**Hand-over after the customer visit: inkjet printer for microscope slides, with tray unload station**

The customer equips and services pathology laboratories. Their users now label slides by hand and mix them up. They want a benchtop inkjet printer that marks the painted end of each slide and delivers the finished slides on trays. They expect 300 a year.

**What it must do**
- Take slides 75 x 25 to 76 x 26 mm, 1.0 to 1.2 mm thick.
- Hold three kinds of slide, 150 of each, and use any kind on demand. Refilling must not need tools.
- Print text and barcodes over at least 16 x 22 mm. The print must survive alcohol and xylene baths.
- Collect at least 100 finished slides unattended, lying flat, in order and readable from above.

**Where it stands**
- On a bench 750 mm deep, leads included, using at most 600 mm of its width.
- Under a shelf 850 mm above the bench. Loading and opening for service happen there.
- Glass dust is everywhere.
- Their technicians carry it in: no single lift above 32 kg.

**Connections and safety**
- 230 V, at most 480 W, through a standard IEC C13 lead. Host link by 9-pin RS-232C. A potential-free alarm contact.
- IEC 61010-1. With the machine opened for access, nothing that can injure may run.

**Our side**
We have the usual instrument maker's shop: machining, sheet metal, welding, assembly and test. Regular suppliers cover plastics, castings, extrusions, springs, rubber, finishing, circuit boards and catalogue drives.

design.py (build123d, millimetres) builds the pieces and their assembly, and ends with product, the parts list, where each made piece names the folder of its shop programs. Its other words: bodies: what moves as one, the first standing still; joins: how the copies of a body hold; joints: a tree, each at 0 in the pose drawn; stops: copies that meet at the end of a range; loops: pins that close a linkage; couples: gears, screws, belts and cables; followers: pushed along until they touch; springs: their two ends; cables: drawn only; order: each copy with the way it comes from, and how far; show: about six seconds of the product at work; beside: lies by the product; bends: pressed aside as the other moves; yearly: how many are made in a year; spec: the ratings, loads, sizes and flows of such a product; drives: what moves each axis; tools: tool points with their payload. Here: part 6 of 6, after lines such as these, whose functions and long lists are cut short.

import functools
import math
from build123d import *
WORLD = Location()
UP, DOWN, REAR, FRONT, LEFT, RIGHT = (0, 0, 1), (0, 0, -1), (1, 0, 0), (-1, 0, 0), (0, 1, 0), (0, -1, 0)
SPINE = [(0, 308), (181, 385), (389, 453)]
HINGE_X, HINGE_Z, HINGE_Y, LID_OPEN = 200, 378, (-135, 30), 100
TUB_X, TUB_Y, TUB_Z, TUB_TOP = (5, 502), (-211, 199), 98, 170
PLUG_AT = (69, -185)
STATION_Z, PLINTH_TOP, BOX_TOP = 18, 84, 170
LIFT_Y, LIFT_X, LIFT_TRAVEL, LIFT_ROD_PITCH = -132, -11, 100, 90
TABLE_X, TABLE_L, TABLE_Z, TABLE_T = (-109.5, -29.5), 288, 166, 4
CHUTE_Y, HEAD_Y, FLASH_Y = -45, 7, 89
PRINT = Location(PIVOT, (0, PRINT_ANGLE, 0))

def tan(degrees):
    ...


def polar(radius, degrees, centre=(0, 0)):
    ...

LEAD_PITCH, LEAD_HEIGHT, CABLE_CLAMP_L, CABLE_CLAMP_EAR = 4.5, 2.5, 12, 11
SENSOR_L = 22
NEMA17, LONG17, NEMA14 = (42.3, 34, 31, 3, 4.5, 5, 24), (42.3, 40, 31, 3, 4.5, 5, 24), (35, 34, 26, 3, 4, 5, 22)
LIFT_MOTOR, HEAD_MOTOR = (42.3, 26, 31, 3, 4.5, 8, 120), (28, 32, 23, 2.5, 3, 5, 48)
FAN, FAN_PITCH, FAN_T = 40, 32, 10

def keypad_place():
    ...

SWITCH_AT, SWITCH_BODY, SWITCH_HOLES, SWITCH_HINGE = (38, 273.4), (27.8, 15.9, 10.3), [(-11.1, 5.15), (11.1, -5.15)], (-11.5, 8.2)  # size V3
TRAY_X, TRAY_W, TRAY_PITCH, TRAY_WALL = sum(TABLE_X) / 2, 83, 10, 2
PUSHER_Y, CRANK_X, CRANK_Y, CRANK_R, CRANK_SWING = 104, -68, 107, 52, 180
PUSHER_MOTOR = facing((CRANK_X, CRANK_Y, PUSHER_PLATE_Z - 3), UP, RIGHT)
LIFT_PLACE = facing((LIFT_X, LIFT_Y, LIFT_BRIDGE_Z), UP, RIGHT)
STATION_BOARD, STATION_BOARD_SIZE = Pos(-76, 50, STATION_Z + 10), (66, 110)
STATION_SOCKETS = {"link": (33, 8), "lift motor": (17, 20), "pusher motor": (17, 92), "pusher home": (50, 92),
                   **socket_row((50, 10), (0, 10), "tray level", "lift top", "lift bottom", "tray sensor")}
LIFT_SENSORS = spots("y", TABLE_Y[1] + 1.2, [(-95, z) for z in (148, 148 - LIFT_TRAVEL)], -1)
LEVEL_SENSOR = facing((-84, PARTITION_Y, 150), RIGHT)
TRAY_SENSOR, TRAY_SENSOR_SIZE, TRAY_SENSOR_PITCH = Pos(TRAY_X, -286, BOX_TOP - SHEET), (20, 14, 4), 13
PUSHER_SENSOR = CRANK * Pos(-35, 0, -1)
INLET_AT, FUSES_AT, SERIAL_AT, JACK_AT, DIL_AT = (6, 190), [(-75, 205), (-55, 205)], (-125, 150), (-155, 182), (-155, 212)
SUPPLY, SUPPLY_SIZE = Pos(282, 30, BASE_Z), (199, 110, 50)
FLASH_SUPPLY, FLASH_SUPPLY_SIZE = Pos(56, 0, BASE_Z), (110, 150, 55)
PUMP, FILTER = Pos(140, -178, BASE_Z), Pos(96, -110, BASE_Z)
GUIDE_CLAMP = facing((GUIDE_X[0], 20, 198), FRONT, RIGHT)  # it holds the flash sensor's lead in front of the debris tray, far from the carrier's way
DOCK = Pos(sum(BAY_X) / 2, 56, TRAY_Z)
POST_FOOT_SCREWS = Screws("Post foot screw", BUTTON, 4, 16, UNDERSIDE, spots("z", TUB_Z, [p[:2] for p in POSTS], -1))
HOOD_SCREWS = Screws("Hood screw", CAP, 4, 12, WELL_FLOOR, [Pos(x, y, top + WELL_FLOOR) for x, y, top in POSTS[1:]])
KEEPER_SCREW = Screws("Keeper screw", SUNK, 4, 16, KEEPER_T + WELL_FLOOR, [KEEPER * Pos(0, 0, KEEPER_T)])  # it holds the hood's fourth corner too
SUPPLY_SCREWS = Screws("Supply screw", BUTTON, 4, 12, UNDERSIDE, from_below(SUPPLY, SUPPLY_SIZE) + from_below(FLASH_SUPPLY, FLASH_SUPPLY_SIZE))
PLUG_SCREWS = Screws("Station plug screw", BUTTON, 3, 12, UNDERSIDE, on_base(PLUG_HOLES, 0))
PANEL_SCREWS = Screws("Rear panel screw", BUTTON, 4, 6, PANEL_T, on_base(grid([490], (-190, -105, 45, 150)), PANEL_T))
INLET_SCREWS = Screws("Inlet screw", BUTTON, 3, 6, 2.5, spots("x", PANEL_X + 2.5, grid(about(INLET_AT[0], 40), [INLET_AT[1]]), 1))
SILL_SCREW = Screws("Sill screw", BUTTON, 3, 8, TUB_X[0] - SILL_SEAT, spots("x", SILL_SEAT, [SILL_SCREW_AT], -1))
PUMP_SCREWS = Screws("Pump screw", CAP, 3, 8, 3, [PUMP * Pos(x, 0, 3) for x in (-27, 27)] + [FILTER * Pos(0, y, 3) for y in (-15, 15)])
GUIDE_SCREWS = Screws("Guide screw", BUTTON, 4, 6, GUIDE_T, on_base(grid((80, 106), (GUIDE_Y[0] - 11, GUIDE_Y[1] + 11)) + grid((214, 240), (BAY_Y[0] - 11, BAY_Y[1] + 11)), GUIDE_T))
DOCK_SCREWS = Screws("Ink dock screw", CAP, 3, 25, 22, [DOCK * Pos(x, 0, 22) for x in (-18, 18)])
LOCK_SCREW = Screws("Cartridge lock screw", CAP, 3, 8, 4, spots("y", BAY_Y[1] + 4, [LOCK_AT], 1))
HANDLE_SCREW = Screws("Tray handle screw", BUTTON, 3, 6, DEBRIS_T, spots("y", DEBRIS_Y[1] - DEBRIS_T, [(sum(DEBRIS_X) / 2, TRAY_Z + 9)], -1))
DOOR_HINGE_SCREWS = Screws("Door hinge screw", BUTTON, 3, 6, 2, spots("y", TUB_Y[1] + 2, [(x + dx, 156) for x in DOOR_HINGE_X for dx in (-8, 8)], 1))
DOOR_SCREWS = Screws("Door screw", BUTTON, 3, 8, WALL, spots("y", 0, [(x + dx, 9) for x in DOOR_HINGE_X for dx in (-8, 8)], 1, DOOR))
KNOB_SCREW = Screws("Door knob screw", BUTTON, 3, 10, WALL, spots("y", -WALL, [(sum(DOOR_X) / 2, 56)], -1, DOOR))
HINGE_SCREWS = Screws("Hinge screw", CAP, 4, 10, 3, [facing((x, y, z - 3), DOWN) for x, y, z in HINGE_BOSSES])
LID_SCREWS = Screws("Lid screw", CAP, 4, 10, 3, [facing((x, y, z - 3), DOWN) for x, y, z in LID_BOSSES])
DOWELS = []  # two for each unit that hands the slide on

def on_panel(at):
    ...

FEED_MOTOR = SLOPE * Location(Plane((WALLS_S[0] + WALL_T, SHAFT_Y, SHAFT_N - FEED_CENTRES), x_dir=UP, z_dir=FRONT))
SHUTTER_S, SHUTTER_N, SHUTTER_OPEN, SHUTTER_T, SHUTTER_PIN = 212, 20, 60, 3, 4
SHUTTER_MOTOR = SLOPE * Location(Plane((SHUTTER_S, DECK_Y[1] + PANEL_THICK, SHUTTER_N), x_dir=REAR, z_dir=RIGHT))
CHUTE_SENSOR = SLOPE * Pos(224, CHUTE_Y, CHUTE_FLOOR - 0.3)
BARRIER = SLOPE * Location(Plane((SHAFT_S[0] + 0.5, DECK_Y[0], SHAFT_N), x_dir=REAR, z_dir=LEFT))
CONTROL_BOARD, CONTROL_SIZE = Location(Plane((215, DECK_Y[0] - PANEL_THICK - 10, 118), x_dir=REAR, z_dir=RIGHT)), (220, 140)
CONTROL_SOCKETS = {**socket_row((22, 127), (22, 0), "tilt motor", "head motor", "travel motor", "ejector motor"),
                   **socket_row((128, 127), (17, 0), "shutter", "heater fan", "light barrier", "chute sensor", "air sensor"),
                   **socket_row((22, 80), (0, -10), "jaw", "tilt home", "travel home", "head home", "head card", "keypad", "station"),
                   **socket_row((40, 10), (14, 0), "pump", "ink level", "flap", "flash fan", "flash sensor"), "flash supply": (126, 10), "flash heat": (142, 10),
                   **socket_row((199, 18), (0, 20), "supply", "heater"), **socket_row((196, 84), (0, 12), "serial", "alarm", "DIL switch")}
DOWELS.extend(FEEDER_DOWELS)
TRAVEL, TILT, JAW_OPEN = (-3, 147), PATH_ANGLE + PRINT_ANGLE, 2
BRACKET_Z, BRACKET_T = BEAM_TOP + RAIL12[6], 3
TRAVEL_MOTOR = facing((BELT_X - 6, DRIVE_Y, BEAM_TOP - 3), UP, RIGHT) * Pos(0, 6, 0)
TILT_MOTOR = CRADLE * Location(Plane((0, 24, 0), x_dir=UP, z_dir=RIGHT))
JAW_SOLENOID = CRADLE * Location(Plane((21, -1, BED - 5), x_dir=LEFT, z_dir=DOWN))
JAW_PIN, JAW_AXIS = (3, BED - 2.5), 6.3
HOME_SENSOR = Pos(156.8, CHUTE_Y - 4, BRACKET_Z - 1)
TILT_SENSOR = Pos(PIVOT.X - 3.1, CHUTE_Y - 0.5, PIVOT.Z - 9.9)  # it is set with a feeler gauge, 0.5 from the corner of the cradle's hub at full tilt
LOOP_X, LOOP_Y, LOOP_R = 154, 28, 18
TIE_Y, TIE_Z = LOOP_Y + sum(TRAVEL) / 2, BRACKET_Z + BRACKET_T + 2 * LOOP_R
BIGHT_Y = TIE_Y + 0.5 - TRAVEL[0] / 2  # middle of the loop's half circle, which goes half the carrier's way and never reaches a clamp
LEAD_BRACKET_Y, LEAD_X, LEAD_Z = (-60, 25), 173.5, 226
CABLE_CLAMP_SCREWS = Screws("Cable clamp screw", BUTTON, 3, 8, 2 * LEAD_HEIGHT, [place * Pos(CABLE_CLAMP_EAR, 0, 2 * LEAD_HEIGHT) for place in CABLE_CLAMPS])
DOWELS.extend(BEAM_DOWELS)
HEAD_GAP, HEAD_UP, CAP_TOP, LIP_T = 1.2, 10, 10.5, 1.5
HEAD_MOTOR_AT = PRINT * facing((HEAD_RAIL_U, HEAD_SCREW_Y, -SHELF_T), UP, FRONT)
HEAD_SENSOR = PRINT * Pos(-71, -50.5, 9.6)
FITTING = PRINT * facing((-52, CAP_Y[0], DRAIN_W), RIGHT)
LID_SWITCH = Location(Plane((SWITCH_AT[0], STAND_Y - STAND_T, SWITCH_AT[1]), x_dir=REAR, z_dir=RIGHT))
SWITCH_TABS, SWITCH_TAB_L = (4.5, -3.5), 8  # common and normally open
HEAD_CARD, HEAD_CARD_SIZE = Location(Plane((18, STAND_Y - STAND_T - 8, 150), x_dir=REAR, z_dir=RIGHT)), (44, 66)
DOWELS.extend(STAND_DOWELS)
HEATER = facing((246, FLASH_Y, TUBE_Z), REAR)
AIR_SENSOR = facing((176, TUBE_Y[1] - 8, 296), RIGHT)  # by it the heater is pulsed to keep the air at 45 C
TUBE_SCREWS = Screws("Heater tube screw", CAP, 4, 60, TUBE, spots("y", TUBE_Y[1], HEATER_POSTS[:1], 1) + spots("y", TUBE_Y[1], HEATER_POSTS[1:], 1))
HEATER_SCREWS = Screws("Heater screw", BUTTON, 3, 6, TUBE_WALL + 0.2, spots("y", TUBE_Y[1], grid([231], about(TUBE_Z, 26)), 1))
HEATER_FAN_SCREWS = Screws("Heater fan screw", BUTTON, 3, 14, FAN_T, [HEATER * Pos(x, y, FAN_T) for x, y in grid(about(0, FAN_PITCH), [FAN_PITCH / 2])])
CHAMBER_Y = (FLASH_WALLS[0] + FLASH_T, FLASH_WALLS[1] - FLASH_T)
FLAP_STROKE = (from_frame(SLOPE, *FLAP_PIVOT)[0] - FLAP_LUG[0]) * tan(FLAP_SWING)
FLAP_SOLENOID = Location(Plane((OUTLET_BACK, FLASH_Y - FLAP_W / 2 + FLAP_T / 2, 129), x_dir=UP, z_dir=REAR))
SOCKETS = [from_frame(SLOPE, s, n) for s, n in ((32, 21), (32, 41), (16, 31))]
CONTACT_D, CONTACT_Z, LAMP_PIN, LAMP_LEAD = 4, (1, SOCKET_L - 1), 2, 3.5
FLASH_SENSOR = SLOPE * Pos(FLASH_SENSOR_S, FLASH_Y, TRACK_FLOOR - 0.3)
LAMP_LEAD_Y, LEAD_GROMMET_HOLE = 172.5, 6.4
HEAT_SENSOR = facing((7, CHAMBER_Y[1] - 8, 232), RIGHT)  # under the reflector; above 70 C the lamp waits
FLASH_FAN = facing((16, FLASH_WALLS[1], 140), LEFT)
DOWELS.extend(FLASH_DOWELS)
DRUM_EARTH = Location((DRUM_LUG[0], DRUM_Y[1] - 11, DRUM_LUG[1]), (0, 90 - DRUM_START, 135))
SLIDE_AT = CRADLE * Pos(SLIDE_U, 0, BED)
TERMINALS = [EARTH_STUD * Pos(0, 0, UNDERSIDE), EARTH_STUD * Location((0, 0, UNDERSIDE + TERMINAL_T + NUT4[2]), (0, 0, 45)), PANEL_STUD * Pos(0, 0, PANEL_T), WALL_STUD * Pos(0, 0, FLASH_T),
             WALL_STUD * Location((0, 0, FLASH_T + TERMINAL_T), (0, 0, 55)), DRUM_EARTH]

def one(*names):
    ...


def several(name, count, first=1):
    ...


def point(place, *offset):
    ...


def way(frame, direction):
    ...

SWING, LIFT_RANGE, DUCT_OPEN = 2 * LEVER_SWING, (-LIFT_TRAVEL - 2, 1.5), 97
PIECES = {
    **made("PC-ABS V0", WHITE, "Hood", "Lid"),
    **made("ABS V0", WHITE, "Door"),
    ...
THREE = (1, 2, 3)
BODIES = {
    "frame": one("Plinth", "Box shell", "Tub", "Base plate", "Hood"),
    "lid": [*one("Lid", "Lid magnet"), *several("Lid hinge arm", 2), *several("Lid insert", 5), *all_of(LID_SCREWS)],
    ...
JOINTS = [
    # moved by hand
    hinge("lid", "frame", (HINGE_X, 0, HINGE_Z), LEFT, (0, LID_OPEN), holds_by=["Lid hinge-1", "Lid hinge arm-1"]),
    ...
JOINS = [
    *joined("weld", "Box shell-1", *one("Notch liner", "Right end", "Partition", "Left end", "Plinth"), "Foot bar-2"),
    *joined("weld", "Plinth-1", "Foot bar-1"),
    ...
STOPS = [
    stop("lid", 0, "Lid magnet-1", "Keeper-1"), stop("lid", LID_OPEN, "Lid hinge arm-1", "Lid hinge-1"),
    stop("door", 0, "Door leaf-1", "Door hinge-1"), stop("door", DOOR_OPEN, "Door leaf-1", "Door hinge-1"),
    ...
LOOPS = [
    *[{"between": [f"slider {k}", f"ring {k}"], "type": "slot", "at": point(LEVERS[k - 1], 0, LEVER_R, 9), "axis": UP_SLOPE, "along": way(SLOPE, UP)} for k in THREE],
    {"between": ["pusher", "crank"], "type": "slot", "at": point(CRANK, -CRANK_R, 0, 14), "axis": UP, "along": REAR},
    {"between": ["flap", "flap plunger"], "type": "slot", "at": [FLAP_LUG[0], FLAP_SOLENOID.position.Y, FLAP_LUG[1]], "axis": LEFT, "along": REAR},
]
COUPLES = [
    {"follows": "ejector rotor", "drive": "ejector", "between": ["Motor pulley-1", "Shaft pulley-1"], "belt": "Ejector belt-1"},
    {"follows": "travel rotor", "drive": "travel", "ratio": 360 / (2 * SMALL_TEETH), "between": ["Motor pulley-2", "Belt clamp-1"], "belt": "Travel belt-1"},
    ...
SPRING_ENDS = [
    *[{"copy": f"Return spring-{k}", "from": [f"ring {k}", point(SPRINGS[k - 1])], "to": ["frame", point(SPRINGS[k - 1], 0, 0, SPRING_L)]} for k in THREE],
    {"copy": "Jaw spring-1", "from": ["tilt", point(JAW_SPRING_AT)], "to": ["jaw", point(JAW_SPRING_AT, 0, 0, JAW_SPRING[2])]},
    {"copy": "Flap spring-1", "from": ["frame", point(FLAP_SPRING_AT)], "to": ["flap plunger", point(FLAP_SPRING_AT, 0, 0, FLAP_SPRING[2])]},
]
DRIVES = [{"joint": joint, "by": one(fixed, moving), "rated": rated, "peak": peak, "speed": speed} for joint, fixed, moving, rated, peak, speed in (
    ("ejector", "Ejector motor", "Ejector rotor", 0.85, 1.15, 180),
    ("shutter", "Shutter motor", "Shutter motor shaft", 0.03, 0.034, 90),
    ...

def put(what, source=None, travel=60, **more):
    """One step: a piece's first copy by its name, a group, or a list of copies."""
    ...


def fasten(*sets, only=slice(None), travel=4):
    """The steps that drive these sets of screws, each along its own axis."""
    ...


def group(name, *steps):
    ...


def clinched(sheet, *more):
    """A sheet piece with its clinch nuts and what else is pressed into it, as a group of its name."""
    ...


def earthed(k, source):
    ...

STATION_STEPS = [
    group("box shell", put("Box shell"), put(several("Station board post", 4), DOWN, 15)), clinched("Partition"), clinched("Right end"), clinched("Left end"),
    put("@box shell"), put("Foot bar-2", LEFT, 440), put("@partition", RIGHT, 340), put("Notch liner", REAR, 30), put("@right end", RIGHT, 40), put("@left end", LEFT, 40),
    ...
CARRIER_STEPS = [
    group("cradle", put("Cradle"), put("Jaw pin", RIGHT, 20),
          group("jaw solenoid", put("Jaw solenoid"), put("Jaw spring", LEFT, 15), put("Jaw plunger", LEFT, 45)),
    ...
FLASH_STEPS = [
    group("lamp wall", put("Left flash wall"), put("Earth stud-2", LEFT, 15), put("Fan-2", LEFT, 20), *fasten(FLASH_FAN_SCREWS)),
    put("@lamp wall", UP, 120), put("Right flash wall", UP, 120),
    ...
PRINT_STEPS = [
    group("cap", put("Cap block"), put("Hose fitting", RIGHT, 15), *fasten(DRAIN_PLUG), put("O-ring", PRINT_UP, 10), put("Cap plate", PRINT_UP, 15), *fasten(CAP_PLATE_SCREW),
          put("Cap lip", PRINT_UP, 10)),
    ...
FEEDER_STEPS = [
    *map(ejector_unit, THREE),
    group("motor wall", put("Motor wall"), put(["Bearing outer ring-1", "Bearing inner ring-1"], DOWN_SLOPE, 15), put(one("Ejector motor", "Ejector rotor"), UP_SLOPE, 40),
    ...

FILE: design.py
PRINTER_STEPS = [
    clinched("Tub", put("Main earth stud", DOWN, 25)), group("base plate", put("Base plate"), put(several("Dowel", len(DOWELS)), UP, 15)), put("@tub"), put("@base plate", UP, 160),
    put(several("Printer foot", 4), DOWN, 20), put("Station plug", DOWN, 20), *fasten(PLUG_SCREWS),
    put(one("Power supply", "Flash supply"), UP, 100), *fasten(SUPPLY_SCREWS), *earthed(1, UP), *earthed(2, UP), clinched("Cartridge bay"),
    clinched("Tray guide", put("Cable clamp-5", FRONT, 10), *fasten(CABLE_CLAMP_SCREWS, only=slice(4, 5))),
    put(one("Pump", "Ink filter"), UP, 100), put("@tray guide", UP, 100), put("@cartridge bay", UP, 100), *fasten(PUMP_SCREWS, GUIDE_SCREWS), put("Ink dock", UP, 40), *fasten(DOCK_SCREWS),
    *FLASH_STEPS, *CARRIER_STEPS, *PRINT_STEPS, *FEEDER_STEPS,
    group("duct", put("Air duct"), put("Duct floor", DOWN, 20)),
    group("heater", put("Heater"), put("Fan", REAR, 20), *fasten(HEATER_FAN_SCREWS)),
    group("dryer", put("Heater tube"), put("@heater", REAR, 70), *fasten(HEATER_SCREWS), put("Tube spacer", FRONT, 60), put("Tube spacer-2", REAR, 30),
          put("Air sensor", LEFT, 30), put("Sensor nut-9", LEFT, 20), put("Duct washer", RIGHT, 10), put("Duct washer-2", LEFT, 10),
          put("@duct", FRONT, 40), put("Duct pin", RIGHT, 70), put(several("Pin clip", 2), FRONT, 10)),
    put("@dryer", UP, 80), *fasten(TUBE_SCREWS),
    clinched("Rear panel", put("Earth stud", REAR, 15), *earthed(3, FRONT), put([*one("Mains inlet", "Alarm jack", "DIL switch", "Serial socket"), *several("Fuse holder", 2)], REAR, 45),
             *fasten(INLET_SCREWS), put(several("Screwlock", 2), REAR, 10), put(several("Serial socket nut", 2), FRONT, 15)),
    put("@rear panel", REAR, 50), *fasten(PANEL_SCREWS, travel=380),
    group("lid", put("Lid"), put(several("Lid insert", 5), DOWN, 20), put("Lid magnet", DOWN, 15),
          put([*several("Lid hinge", 2), *several("Lid hinge arm", 2)], DOWN, 30), *fasten(LID_SCREWS)),
    group("hood", put("Hood"), put(several("Hood insert", 4), DOWN, 20), put(one("Keypad", "Display"), UP, 15), put("Bumper", RIGHT, 10), put("Sill guard", FRONT, 15),
          put([*several("Front post", 2), *one("Left rear post", "Right rear post")], DOWN, 280), put("Keeper", UP, 15), *fasten(HOOD_SCREWS, KEEPER_SCREW, travel=20), put("Well plug", UP, 10),
          put("@lid", FRONT, 270, turn={"at": [SPINE[1][0], 0, SPINE[1][1]], "axis": list(LEFT), "angle": 7}),  # nose up, so that its tongue clears the shoulder
          *fasten(HINGE_SCREWS, travel=200)),
    put("@hood", UP, 400), *fasten(POST_FOOT_SCREWS, SILL_SCREW),
    put("Ink cartridge", LEFT, 180), *fasten(LOCK_SCREW),
    group("debris tray", put("Debris tray"), put("Knob-2", LEFT, 15), *fasten(HANDLE_SCREW)), put("@debris tray", LEFT, 290),
    group("door", put("Door"), put("Knob", LEFT, 15), *fasten(KNOB_SCREW), put([*several("Door hinge", 2), *several("Door leaf", 2)], RIGHT, 20), *fasten(DOOR_SCREWS)),
    put("@door", LEFT, 50), *fasten(DOOR_HINGE_SCREWS),
]

ORDER = [
    *STATION_STEPS, group("printer", *PRINTER_STEPS), put("@printer", UP, 120),
    put(several("Magazine", 3), UP, 40), *[put(tray, UP, 20) for tray in several("Slide tray", 10)],
]


SOCKET_TOP, TERMINAL_TOP, PIN_PITCH, CABLE_BEND = 8.6, 12, 2.5, 3.5
LOOP_Z, LEAD_LANES = BRACKET_Z + BRACKET_T + LEAD_HEIGHT, (-4.6, -1.2, 2, 4.7)
DROP_X, DROP_Y = tuple((GUIDE_CLAMP * Pos(0, 0, LEAD_HEIGHT)).position)[:2]  # where the flash sensor's lead goes down through its clamp


def end(place, offset, direction, body="frame"):
    """Where a lead leaves a part or a tie, and which way."""
    return body, (place * Pos(*offset)).position, Vector(way(place, direction))


def control(name, top=SOCKET_TOP):
    return end(CONTROL_BOARD, (*CONTROL_SOCKETS[name], top), UP)


def station(name):
    return end(STATION_BOARD, (*STATION_SOCKETS[name], SOCKET_TOP), UP)


def winding(place, size, body="frame"):
    return end(place, (0, -size[0] / 2 - 4, 3.5 - size[1]), RIGHT, body)


def tail(place, body="frame"):
    return end(place, (0, 0, -SENSOR_L), DOWN, body)


def terminal(place, x):
    return end(place, (x, 4, 22), UP)


def behind(at, y, z, depth):
    return end(on_panel(at), (y, z, -depth), DOWN)


def tie(lane):
    """The fixed end of the carrier's loop, in the clamp on the loop bracket."""
    return end(WORLD, (LOOP_X + lane * LEAD_PITCH, TIE_Y, TIE_Z + LEAD_HEIGHT), RIGHT)


def over_belt(lane, y):
    """A point of one of the four ways through the clamps of the lead brackets."""
    return LEAD_X + LEAD_LANES[lane], y, LEAD_Z + LEAD_HEIGHT


def on_carrier(lane):
    return end(WORLD, (LOOP_X + lane * LEAD_PITCH, LOOP_Y, LOOP_Z), RIGHT, "travel")


def bight(lane):
    """From the fixed clamp to the crown of the loop; from there the lead swings in to the carrier."""
    return [end(WORLD, (LOOP_X + lane * LEAD_PITCH, *polar(LOOP_R, angle, (BIGHT_Y, LOOP_Z + LOOP_R))), (0, *polar(1, angle - 90))) for angle in (90, 45, 0)]


def switch_tab(k):
    return end(LID_SWITCH, (SWITCH_BODY[0] / 2 + SWITCH_TAB_L, SWITCH_TABS[k], SWITCH_BODY[2] / 2), REAR)


def ring(k, body="frame"):
    return end(TERMINALS[k], (-17, 0, 2.2), FRONT, body)


def run(d, start, finish, first, last, *corners):
    """So far straight out of start, round the corners, and so far straight into finish."""
    (body, a, out), (_, b, back) = start, finish
    line = [a, a + out * first, *map(Vector, corners), b + back * last, b]
    ways = [(q - p).normalized() for p, q in zip(line, line[1:])]
    points = [(a, out)]
    for corner, before, after in zip(line[1:], ways, ways[1:]):
        reach = CABLE_BEND * d * tan(before.get_angle(after) / 2)
        points += [(corner - before * reach, before), (corner + after * reach, after)]
    points.append((b, -back))
    apart = [points[0]] + [new for old, new in zip(points, points[1:]) if (new[0] - old[0]).length > 0.3]
    return [(body, at, along) for at, along in apart]


def laid(d, way_points):
    """The places of a run, or of a list of single points."""
    places = way_points if isinstance(way_points, list) else run(d, *way_points)
    return [[body, [round(v, 2) for v in at], [round(v, 4) for v in along]] for body, at, along in places]


def cable(d, colour, *runs):
    """Between two runs it hangs free, as the slack for a joint."""
    return {"d": d, "finish": colour, "through": [place for way_points in runs for place in laid(d, way_points)]}


def twin(d, *runs, row=REAR):
    """A red and a black lead, side by side at the pitch of the plugs; row is the way that the pins lie at the start."""
    leads, side = {"red plastic": [], "black plastic": []}, Vector(row)
    for way_points in runs:
        places = laid(2 * d, way_points)
        before, side = Vector(places[0][2]), Vector(row) * math.copysign(PIN_PITCH / 2, side.dot(Vector(row)))
        for body, at, along in places:
            after = Vector(along)
            side, before = side - (before + after) * (side.dot(after) / (1 + before.dot(after))), after
            for through, shift in zip(leads.values(), (side, -side)):
                through.append([body, [round(v, 2) for v in Vector(at) + shift], along])
    return [{"d": d, "finish": colour, "through": through} for colour, through in leads.items()]


def lamp_lead(k, colour):
    """From the flash supply, along the chamber's wall and up through a grommet of the guard."""
    (x, z), at, lane, level = SOCKETS[k], 34 - 10 * k, 160 - 3.7 * k, 168.7
    start, finish = terminal(FLASH_SUPPLY, at), end(WORLD, (x, CHAMBER_Y[1] - CONTACT_Z[0], z), LEFT)
    return cable(LAMP_LEAD, colour, (start, finish, level - start[1].Z, LAMP_LEAD_Y - finish[1].Y, (start[1].X, lane, level), (x + LAMP_LEAD_Y - lane, lane, level), (x, LAMP_LEAD_Y, level)))


LIVE, NEUTRAL, EARTH, SHEATH, SIGNAL, HOSE = "brown plastic", "blue plastic", "#9bb02a plastic", "black plastic", "grey plastic", "white plastic"

# Rails
#   mains 100-240 V, 480 VA at most: inlet with switch and filter, a slow fuse in each core, then the two supplies; earth goes to its own stud in tub and base plate,
#   and on to the rear panel and, through the flash supply, to the flash chamber and the reflector
#   24 V 10 A: power supply to control board, where it parts into five fused branches:
#   heater 5 A, motors 3 A, station 3 A (through the docking connector), solenoid, pump, fans and head 1.5 A, sensors 0.5 A
#   12 V 1.5 A and 5 V 1 A: step-down converters on the control board; the station board has its own 5 V regulator and a fuse of 0.5 A for its sensors
#   lamp voltage and trigger: flash supply, which the lid switch disables; its control port and interlock are isolated from the mains, and carry 24 V at most
# Control board
#   ejector, travel (1.3 A), tilt (0.8 A) and head motor (0.67 A): a stepper driver each. Two switches in series cut their supply when the lid opens: a relay on the lid's line,
#   and a MOSFET that comes on after it and charges their capacitors with 1.6 A. The processor reads the voltage behind each, and won't start if one has stuck.
#   For a service run the relay is held in by a jumper on the board, under the screwed-on hood
#   shutter motor: ULN2003A on 12 V; jaw (12 V, 1 A), flap (0.5 A), pump and both fans (24 V): a MOSFET each; heater (3.3 A): IRLZ44N; alarm: a potential-free relay contact
#   the jaw's solenoid has its full current for 0.1 s to pull in; then the processor's timer output pulses it down to 0.4 A, which holds the jaw open
#   inputs: light barrier, chute and flash sensor, temperature of air and flash chamber, travel, tilt and head home, ink level, lid, DIL switch; links: head card, keypad, RS-232C
# Station board
#   lift (1 A) and pusher motor (1.3 A): a stepper driver each; inputs: lift top and bottom, tray level, tray sensor, pusher home
CABLES = [
    # station
    cable(5, SHEATH, (end(Pos(*PLUG_AT, PLINTH_TOP), (0, 0, -8), DOWN), station("link"), 18, 20, (9, -185, 58), (10, 103, 42), (-43, 104, 52))),  # docking connector
    cable(3.5, SHEATH, (station("lift motor"), winding(LIFT_PLACE, LIFT_MOTOR), 13, 15, (-59, 22, 50), (-51, 21, 28))),
    cable(3.5, SHEATH, (station("pusher motor"), winding(PUSHER_MOTOR, LONG17), 13, 13, (-106, 107, 50))),
    cable(2.5, SIGNAL, (station("lift top"), tail(LIFT_SENSORS[0]), 25, 9, (-95, 44.2, 62))),
    cable(2.5, SIGNAL, (station("tray level"), tail(LEVEL_SENSOR), 35, 9, (-84, 45, 72))),
    cable(2.5, SIGNAL, (station("lift bottom"), tail(LIFT_SENSORS[1]), 11, 45)),
    cable(2.5, SIGNAL, (station("tray sensor"), end(TRAY_SENSOR, (0, -5, -TRAY_SENSOR_SIZE[2]), DOWN), 12, 20, (-26, 90, 99), (-26, 21, 99), (-125, 21, 99), (-125, 21, 151), (-125, -103, 143),
           (-125, -291, 143))),
    cable(2.5, SIGNAL, (station("pusher home"), tail(PUSHER_SENSOR), 42, 31)),
    # mains
    cable(2.6, LIVE, (behind(INLET_AT, -8, 4, 28), behind(FUSES_AT[1], 0, 0, 32), 10, 10, (462, -11, 210), (486, -11, 210), (486, -30, 210), (458, -30, 210))),
    cable(2.6, NEUTRAL, (behind(INLET_AT, 8, 4, 28), behind(FUSES_AT[0], 0, 0, 32), 10, 10, (462, -10, 194), (486, -10, 194), (486, -48, 202), (458, -48, 202))),
    cable(2.6, LIVE, (end(on_panel(FUSES_AT[1]), (0, -5.9, -20), RIGHT), terminal(SUPPLY, 185), 2, 33, (486, -55, 161), (486, 34, 161))),
    cable(2.6, NEUTRAL, (end(on_panel(FUSES_AT[0]), (0, -5.9, -20), RIGHT), terminal(SUPPLY, 175), 2, 4, (489, -75, 160), (489, 37, 160), (459, 37, 160))),
    cable(2.6, EARTH, (behind(INLET_AT, 0, -14, 28), ring(0), 22, 10)),
    cable(2.6, EARTH, (ring(1), ring(2), 13, 11, (455, -7, 156), (496, -7, 156))),
    cable(2.6, EARTH, (behind(INLET_AT, 5, -14, 28), terminal(SUPPLY, 165), 24, 17, (447, 11, 145))),
    cable(6, SHEATH, (terminal(SUPPLY, 153), terminal(FLASH_SUPPLY, 96), 22, 13, (435, -15, 149), (306, -15, 149), (163, -15, 154))),  # three cores
    # 24 V and links
    cable(5.5, SHEATH, (terminal(SUPPLY, 30), control("supply", TERMINAL_TOP), 21, 20, (460, 34, 149), (460, -9, 149), (460, -9, 110), (460, -195, 110))),  # two cores of 1.5 mm2
    cable(4, SHEATH, (control("station"), end(Pos(*PLUG_AT, TUB_Z), (0, 0, 12), UP), 2, 17, (237, -205, 138), (69, -205, 138))),
    cable(3, SIGNAL, (control("serial"), behind(SERIAL_AT, 0, 0, 10), 11, 14, (486, -183, 202), (486, -130, 202))),
    cable(2.5, SIGNAL, (control("alarm"), behind(JACK_AT, 0, 0, 13), 10, 49, (437, -181, 214), (437, -155, 214))),

    *twin(1, (control("DIL switch"), behind(DIL_AT, 0, 0, 10), 9, 8, (411, -181, 207), (483, -181, 207))),  # ribbon
    *twin(1, (control("keypad"), end(keypad_place(), (30, 0, 0), DOWN), 31, 112, (126, -202, 148))),  # flat, for keys and display
    # feeder
    cable(3.5, SHEATH, (control("ejector motor"), winding(FEED_MOTOR, LONG17), 13, 19, (289, -185, 266), (289, -157, 266))),
    cable(2.5, SIGNAL, (control("light barrier"), end(BARRIER, (0, 4, 3), LEFT), 12, 15, (184, -165, 237), (184, -147, 225))),
    cable(2.5, SIGNAL, (control("chute sensor"), tail(CHUTE_SENSOR), 10, 11, (394, -181, 263), (394, -156, 263), (175, -156, 263))),
    cable(3, SHEATH, (control("shutter"), end(SHUTTER_MOTOR, (0, -25, -9), RIGHT), 11, 22, (343, -183, 267), (343, -158, 267), (179, -158, 267), (179, -70, 258))),
    # carrier
    cable(3.5, SHEATH, (control("travel motor"), winding(TRAVEL_MOTOR, NEMA17), 15, 13, (281, -180, 205), (189, -180, 205), (190, -118, 205), (190, -118, 152), (133, -118, 152))),
    cable(2.5, SIGNAL, (control("travel home"), tail(HOME_SENSOR), 10, 10, (188, -180, 178), (194, -109, 176), (194, -72, 176), (157, -72, 176))),
    cable(3, SHEATH, (control("tilt motor"), tie(-1), 12, 30, (237, -184, 223), over_belt(0, -184), over_belt(0, 38)), bight(-1),
          (on_carrier(-1), winding(TILT_MOTOR, NEMA14, "travel"), 24.5, 6)),
    cable(2.5, SIGNAL, (control("tilt home"), tie(1), 12, 24, (237, -184, 207), (175.5, -184, 207), over_belt(2, -130), over_belt(2, 44)), bight(1),
          (on_carrier(1), tail(TILT_SENSOR, "travel"), 34, 10, (104.4, -6, LOOP_Z), (104.4, -6, 196.1))),
    *twin(1, (control("jaw"), tie(0), 8, 27, (226, -179.6, 198), (217, -175, 198), (210, -175, 198), (198, -175, 217),
              (172.3, -175, 217), (172.3, -160, 217), over_belt(1, -130), over_belt(1, 41)), bight(0),
          (on_carrier(0), end(WORLD, (141, 0, 243), LEFT, "travel"), 21, 8),
          (end(JAW_SOLENOID, (16, 12.2, JAW_AXIS), FRONT, "tilt"), end(JAW_SOLENOID, (0, 4.4, JAW_AXIS), LEFT, "tilt"), 5, 7.8)),
    # print unit
    cable(3, SHEATH, (control("head motor"), winding(HEAD_MOTOR_AT, HEAD_MOTOR), 11, 12, (186, -183, 245), (186, -116, 245), (186, -116, 221), (69, -116, 221), (69, -1, 221))),
    cable(2.5, SIGNAL, (control("head home"), tail(HEAD_SENSOR), 2, 84, (237, -205, 162), (11, -205, 162), (11, -76, 162))),
    cable(4, SIGNAL, (control("head card"), end(HEAD_CARD, (22, 8, 9), UP), 33, 15, (122, -205, 157), (10, -205, 158), (10, -105, 158))),
    *twin(0.6, (end(HEAD_CARD, (22, 58.5, 6), UP), end(PRINT, (-28, -70, 57), RIGHT), 6, 13, (88, -93, 209)),
          (end(PRINT, (-28, -8, 54), LEFT, "head"), end(PRINT, (-28, HEAD_Y, 46), UP, "head"), 5, 8)),  # flat, for data and drive
    # ink: from the cartridge through the filter to the head, and from the cap through the pump to the waste bag
    cable(3.5, HOSE, (end(DOCK, (-8, -16, 12), RIGHT), end(FILTER, (4, 0, 44), UP), 17, 38, (147, 23, 188), (147, -110, 188))),
    cable(3.5, HOSE, (end(FILTER, (-4, 0, 44), UP), end(PRINT, (-39, -54, 65), RIGHT), 78, 4, (92, -81, 228), (91, -79, 302)),
          (end(PRINT, (-39, -7, 62), LEFT, "head"), end(PRINT, (-39, HEAD_Y, 48), UP, "head"), 1, 14)),
    cable(4, HOSE, (end(FITTING, (0, 0, 10), UP), end(PUMP, (-12, -6, 56), UP), 79, 3, (70, -99, 226), (128, -99, 199), (128, -184, 199))),
    cable(4, HOSE, (end(PUMP, (12, -6, 56), UP), end(DOCK, (8, -16, 12), RIGHT), 38, 15, (186, -184, 200), (186, 25, 200))),
    *twin(1.5, (control("pump"), end(PUMP, (14, 26, 28), REAR), 31, 11, (226, -203, 134), (165, -203, 134))),
    *twin(1, (control("ink level"), end(DOCK, (16, -8, 17), RIGHT), 8, 8, (278, -179, 116), (278, -156, 116), (278, -156, 191), (277, 40, 192))),
    # dryer
    *twin(1.6, (control("heater", TERMINAL_TOP), end(HEATER, (-21.3, 0, 0), UP), 12, 43, (414, -187, 179), (369, -169, 179), (370, -169, 293), (370, -16, 293),
           (289, -16, 292)), row=UP),  # 0.5 mm2
    *twin(1.2, (control("heater fan"), end(HEATER, (19.4, 6, FAN_T), UP), 10, 87, (360, -181, 277))),
    cable(2.5, SIGNAL, (control("air sensor"), tail(AIR_SENSOR), 10, 10, (295, -176, 236), (178.2, -170, 236), over_belt(3, -130), over_belt(3, 50), (176, 58, 263), (176, 138, 263))),
    # flash unit
    *[lamp_lead(k, colour) for k, colour in enumerate(("red rubber", "black rubber", "white rubber"))],  # anode, cathode and trigger: silicone wire for 15 kV
    cable(2.6, EARTH, (terminal(FLASH_SUPPLY, 44), ring(3), 40, 10, (81, 0, 168), (48, 0, 168), (48, 145, 168), (47, 145, 211), (71, 145, 211))),
    cable(2.6, EARTH, (ring(4), end(WORLD, (59.5, 126, 252.1), LEFT), 10, 4), (end(DRUM_EARTH, (-25, 0, 2.2), REAR, "reflector"), ring(5, "reflector"), 2, 2)),  # to the reflector
    cable(1.6, "red plastic", (terminal(FLASH_SUPPLY, 54), switch_tab(0), 39, 16, (117, -61, 167), (112, -73, 167), (76, -77, 168))),  # interlock, to the switch's common
    cable(1.6, "black plastic", (terminal(FLASH_SUPPLY, 60), switch_tab(1), 36, 12, (116, -79, 164), (72, -79, 164))),  # and back from its normally open contact
    cable(3.5, SIGNAL, (control("flash supply"), terminal(FLASH_SUPPLY, 70), 13, 13, (331, -185, 111), (190, -185, 111), (189, -21, 111), (126, -21, 111), (126, -21, 141))),
    *twin(1.2, (control("flap"), end(FLAP_SOLENOID, (-6, 0, 13.6), UP), 8, 2, (280, -182, 114), (189, -181, 116), (190, -26, 115), (48, -26, 110), (48, 67, 110))),
    cable(2.5, SIGNAL, (control("flash sensor"), tail(FLASH_SENSOR), 33, 13, (310, -205, 145), (120, -205, 145), (120, -45, 145), (52.5, -45, 146), (52.5, DROP_Y, 146),
           (DROP_X, DROP_Y, 188), (DROP_X, DROP_Y, 214), (DROP_X, 42, 214), (72, 72, 203))),
    cable(2.5, SIGNAL, (control("flash heat"), tail(HEAT_SENSOR), 22, 11, (335, -194, 120), (189.5, -194, 123), (189.5, -34, 123), (50, -34, 138), (50, 163, 138), (50, 163, 190), (26, 163, 210), (26, 172, 232))),
    *twin(1.2, (control("flash fan"), end(FLASH_FAN, (FAN / 2, -10, 5), REAR), 33, 18, (117, -205, 115), (118, -29, 115), (50, -29, 115), (54, 155, 115))),
    # to the host
    {"d": 5, "finish": "#9a9b94 plastic", "through": [["frame", point(on_panel(SERIAL_AT), 0, 0, 24), REAR],
                                                      ["frame", [551, SERIAL_AT[0], 119], [0.3, 0, -0.95]], ["frame", [561, SERIAL_AT[0], 43], DOWN]]},
]


product = {
    "name": "Slide printer with unload station",
    "yearly": 300,
    "pieces": PIECES,
    "bodies": BODIES,
    "joins": JOINS,
    "joints": JOINTS,
    "stops": STOPS,
    "loops": LOOPS,
    "couples": COUPLES,
    "followers": [{"joint": "switch lever", "between": ["Switch lever-1", "Lid-1"], "toward": 1}],
    "bends": [[f"Leaf-{k}", f"Driver disc-{k}"] for k in THREE],
    "springs": SPRING_ENDS,
    "drives": DRIVES,
    "tools": [{"on": "Cradle-1", "at": point(SLIDE_AT), "payload_kg": 0.005}, {"on": "Lift table-1", "at": [TRAY_X, LIFT_Y, TABLE_Z], "payload_kg": 1.3}],
    "cables": CABLES,
    "order": ORDER,
    "show": [{"move": move, "seconds": seconds} for move, seconds in (
        ({"lid": LID_OPEN, "head": HEAD_UP}, 0.9),  # a service run: with the lid open the lamp stays dark
        ({"ejector": SWING, "ring 1": SWING, "tilt": TILT}, 0.6),  # a slide is pushed into the chute, and the cradle meets it
        ({"ejector": 0, "ring 1": 0, "shutter": SHUTTER_OPEN, "jaw": JAW_OPEN}, 0.4),
        ({"shutter": 0, "jaw": 0}, 0.3),
        ({"tilt": 0, "head": 0}, 0.4),
        ({"travel": FLASH_Y - CHUTE_Y}, 1.2),  # under the head, and on to the dryer
        ({"tilt": TILT}, 0.4),
        ({"jaw": JAW_OPEN, "flap plunger": FLAP_STROKE}, 0.3),  # through the flash unit to the station
        ({"jaw": 0, "flap plunger": 0, "tilt": 0, "crank": CRANK_SWING}, 0.8),  # the blade takes it onto the tray
        ({"travel": 0, "crank": 0}, 0.8),
        ({"lift": -LIFT_TRAVEL}, 1),
    )],
    "beside": [*several("Magazine", 3), *several("Slide tray", 10)],
    "spec": {"grams": 42000, "volts": 230, "watts": 480, "hot": {"Heater-1": 90}},  # 28 kg of printer and 14 kg of station
}
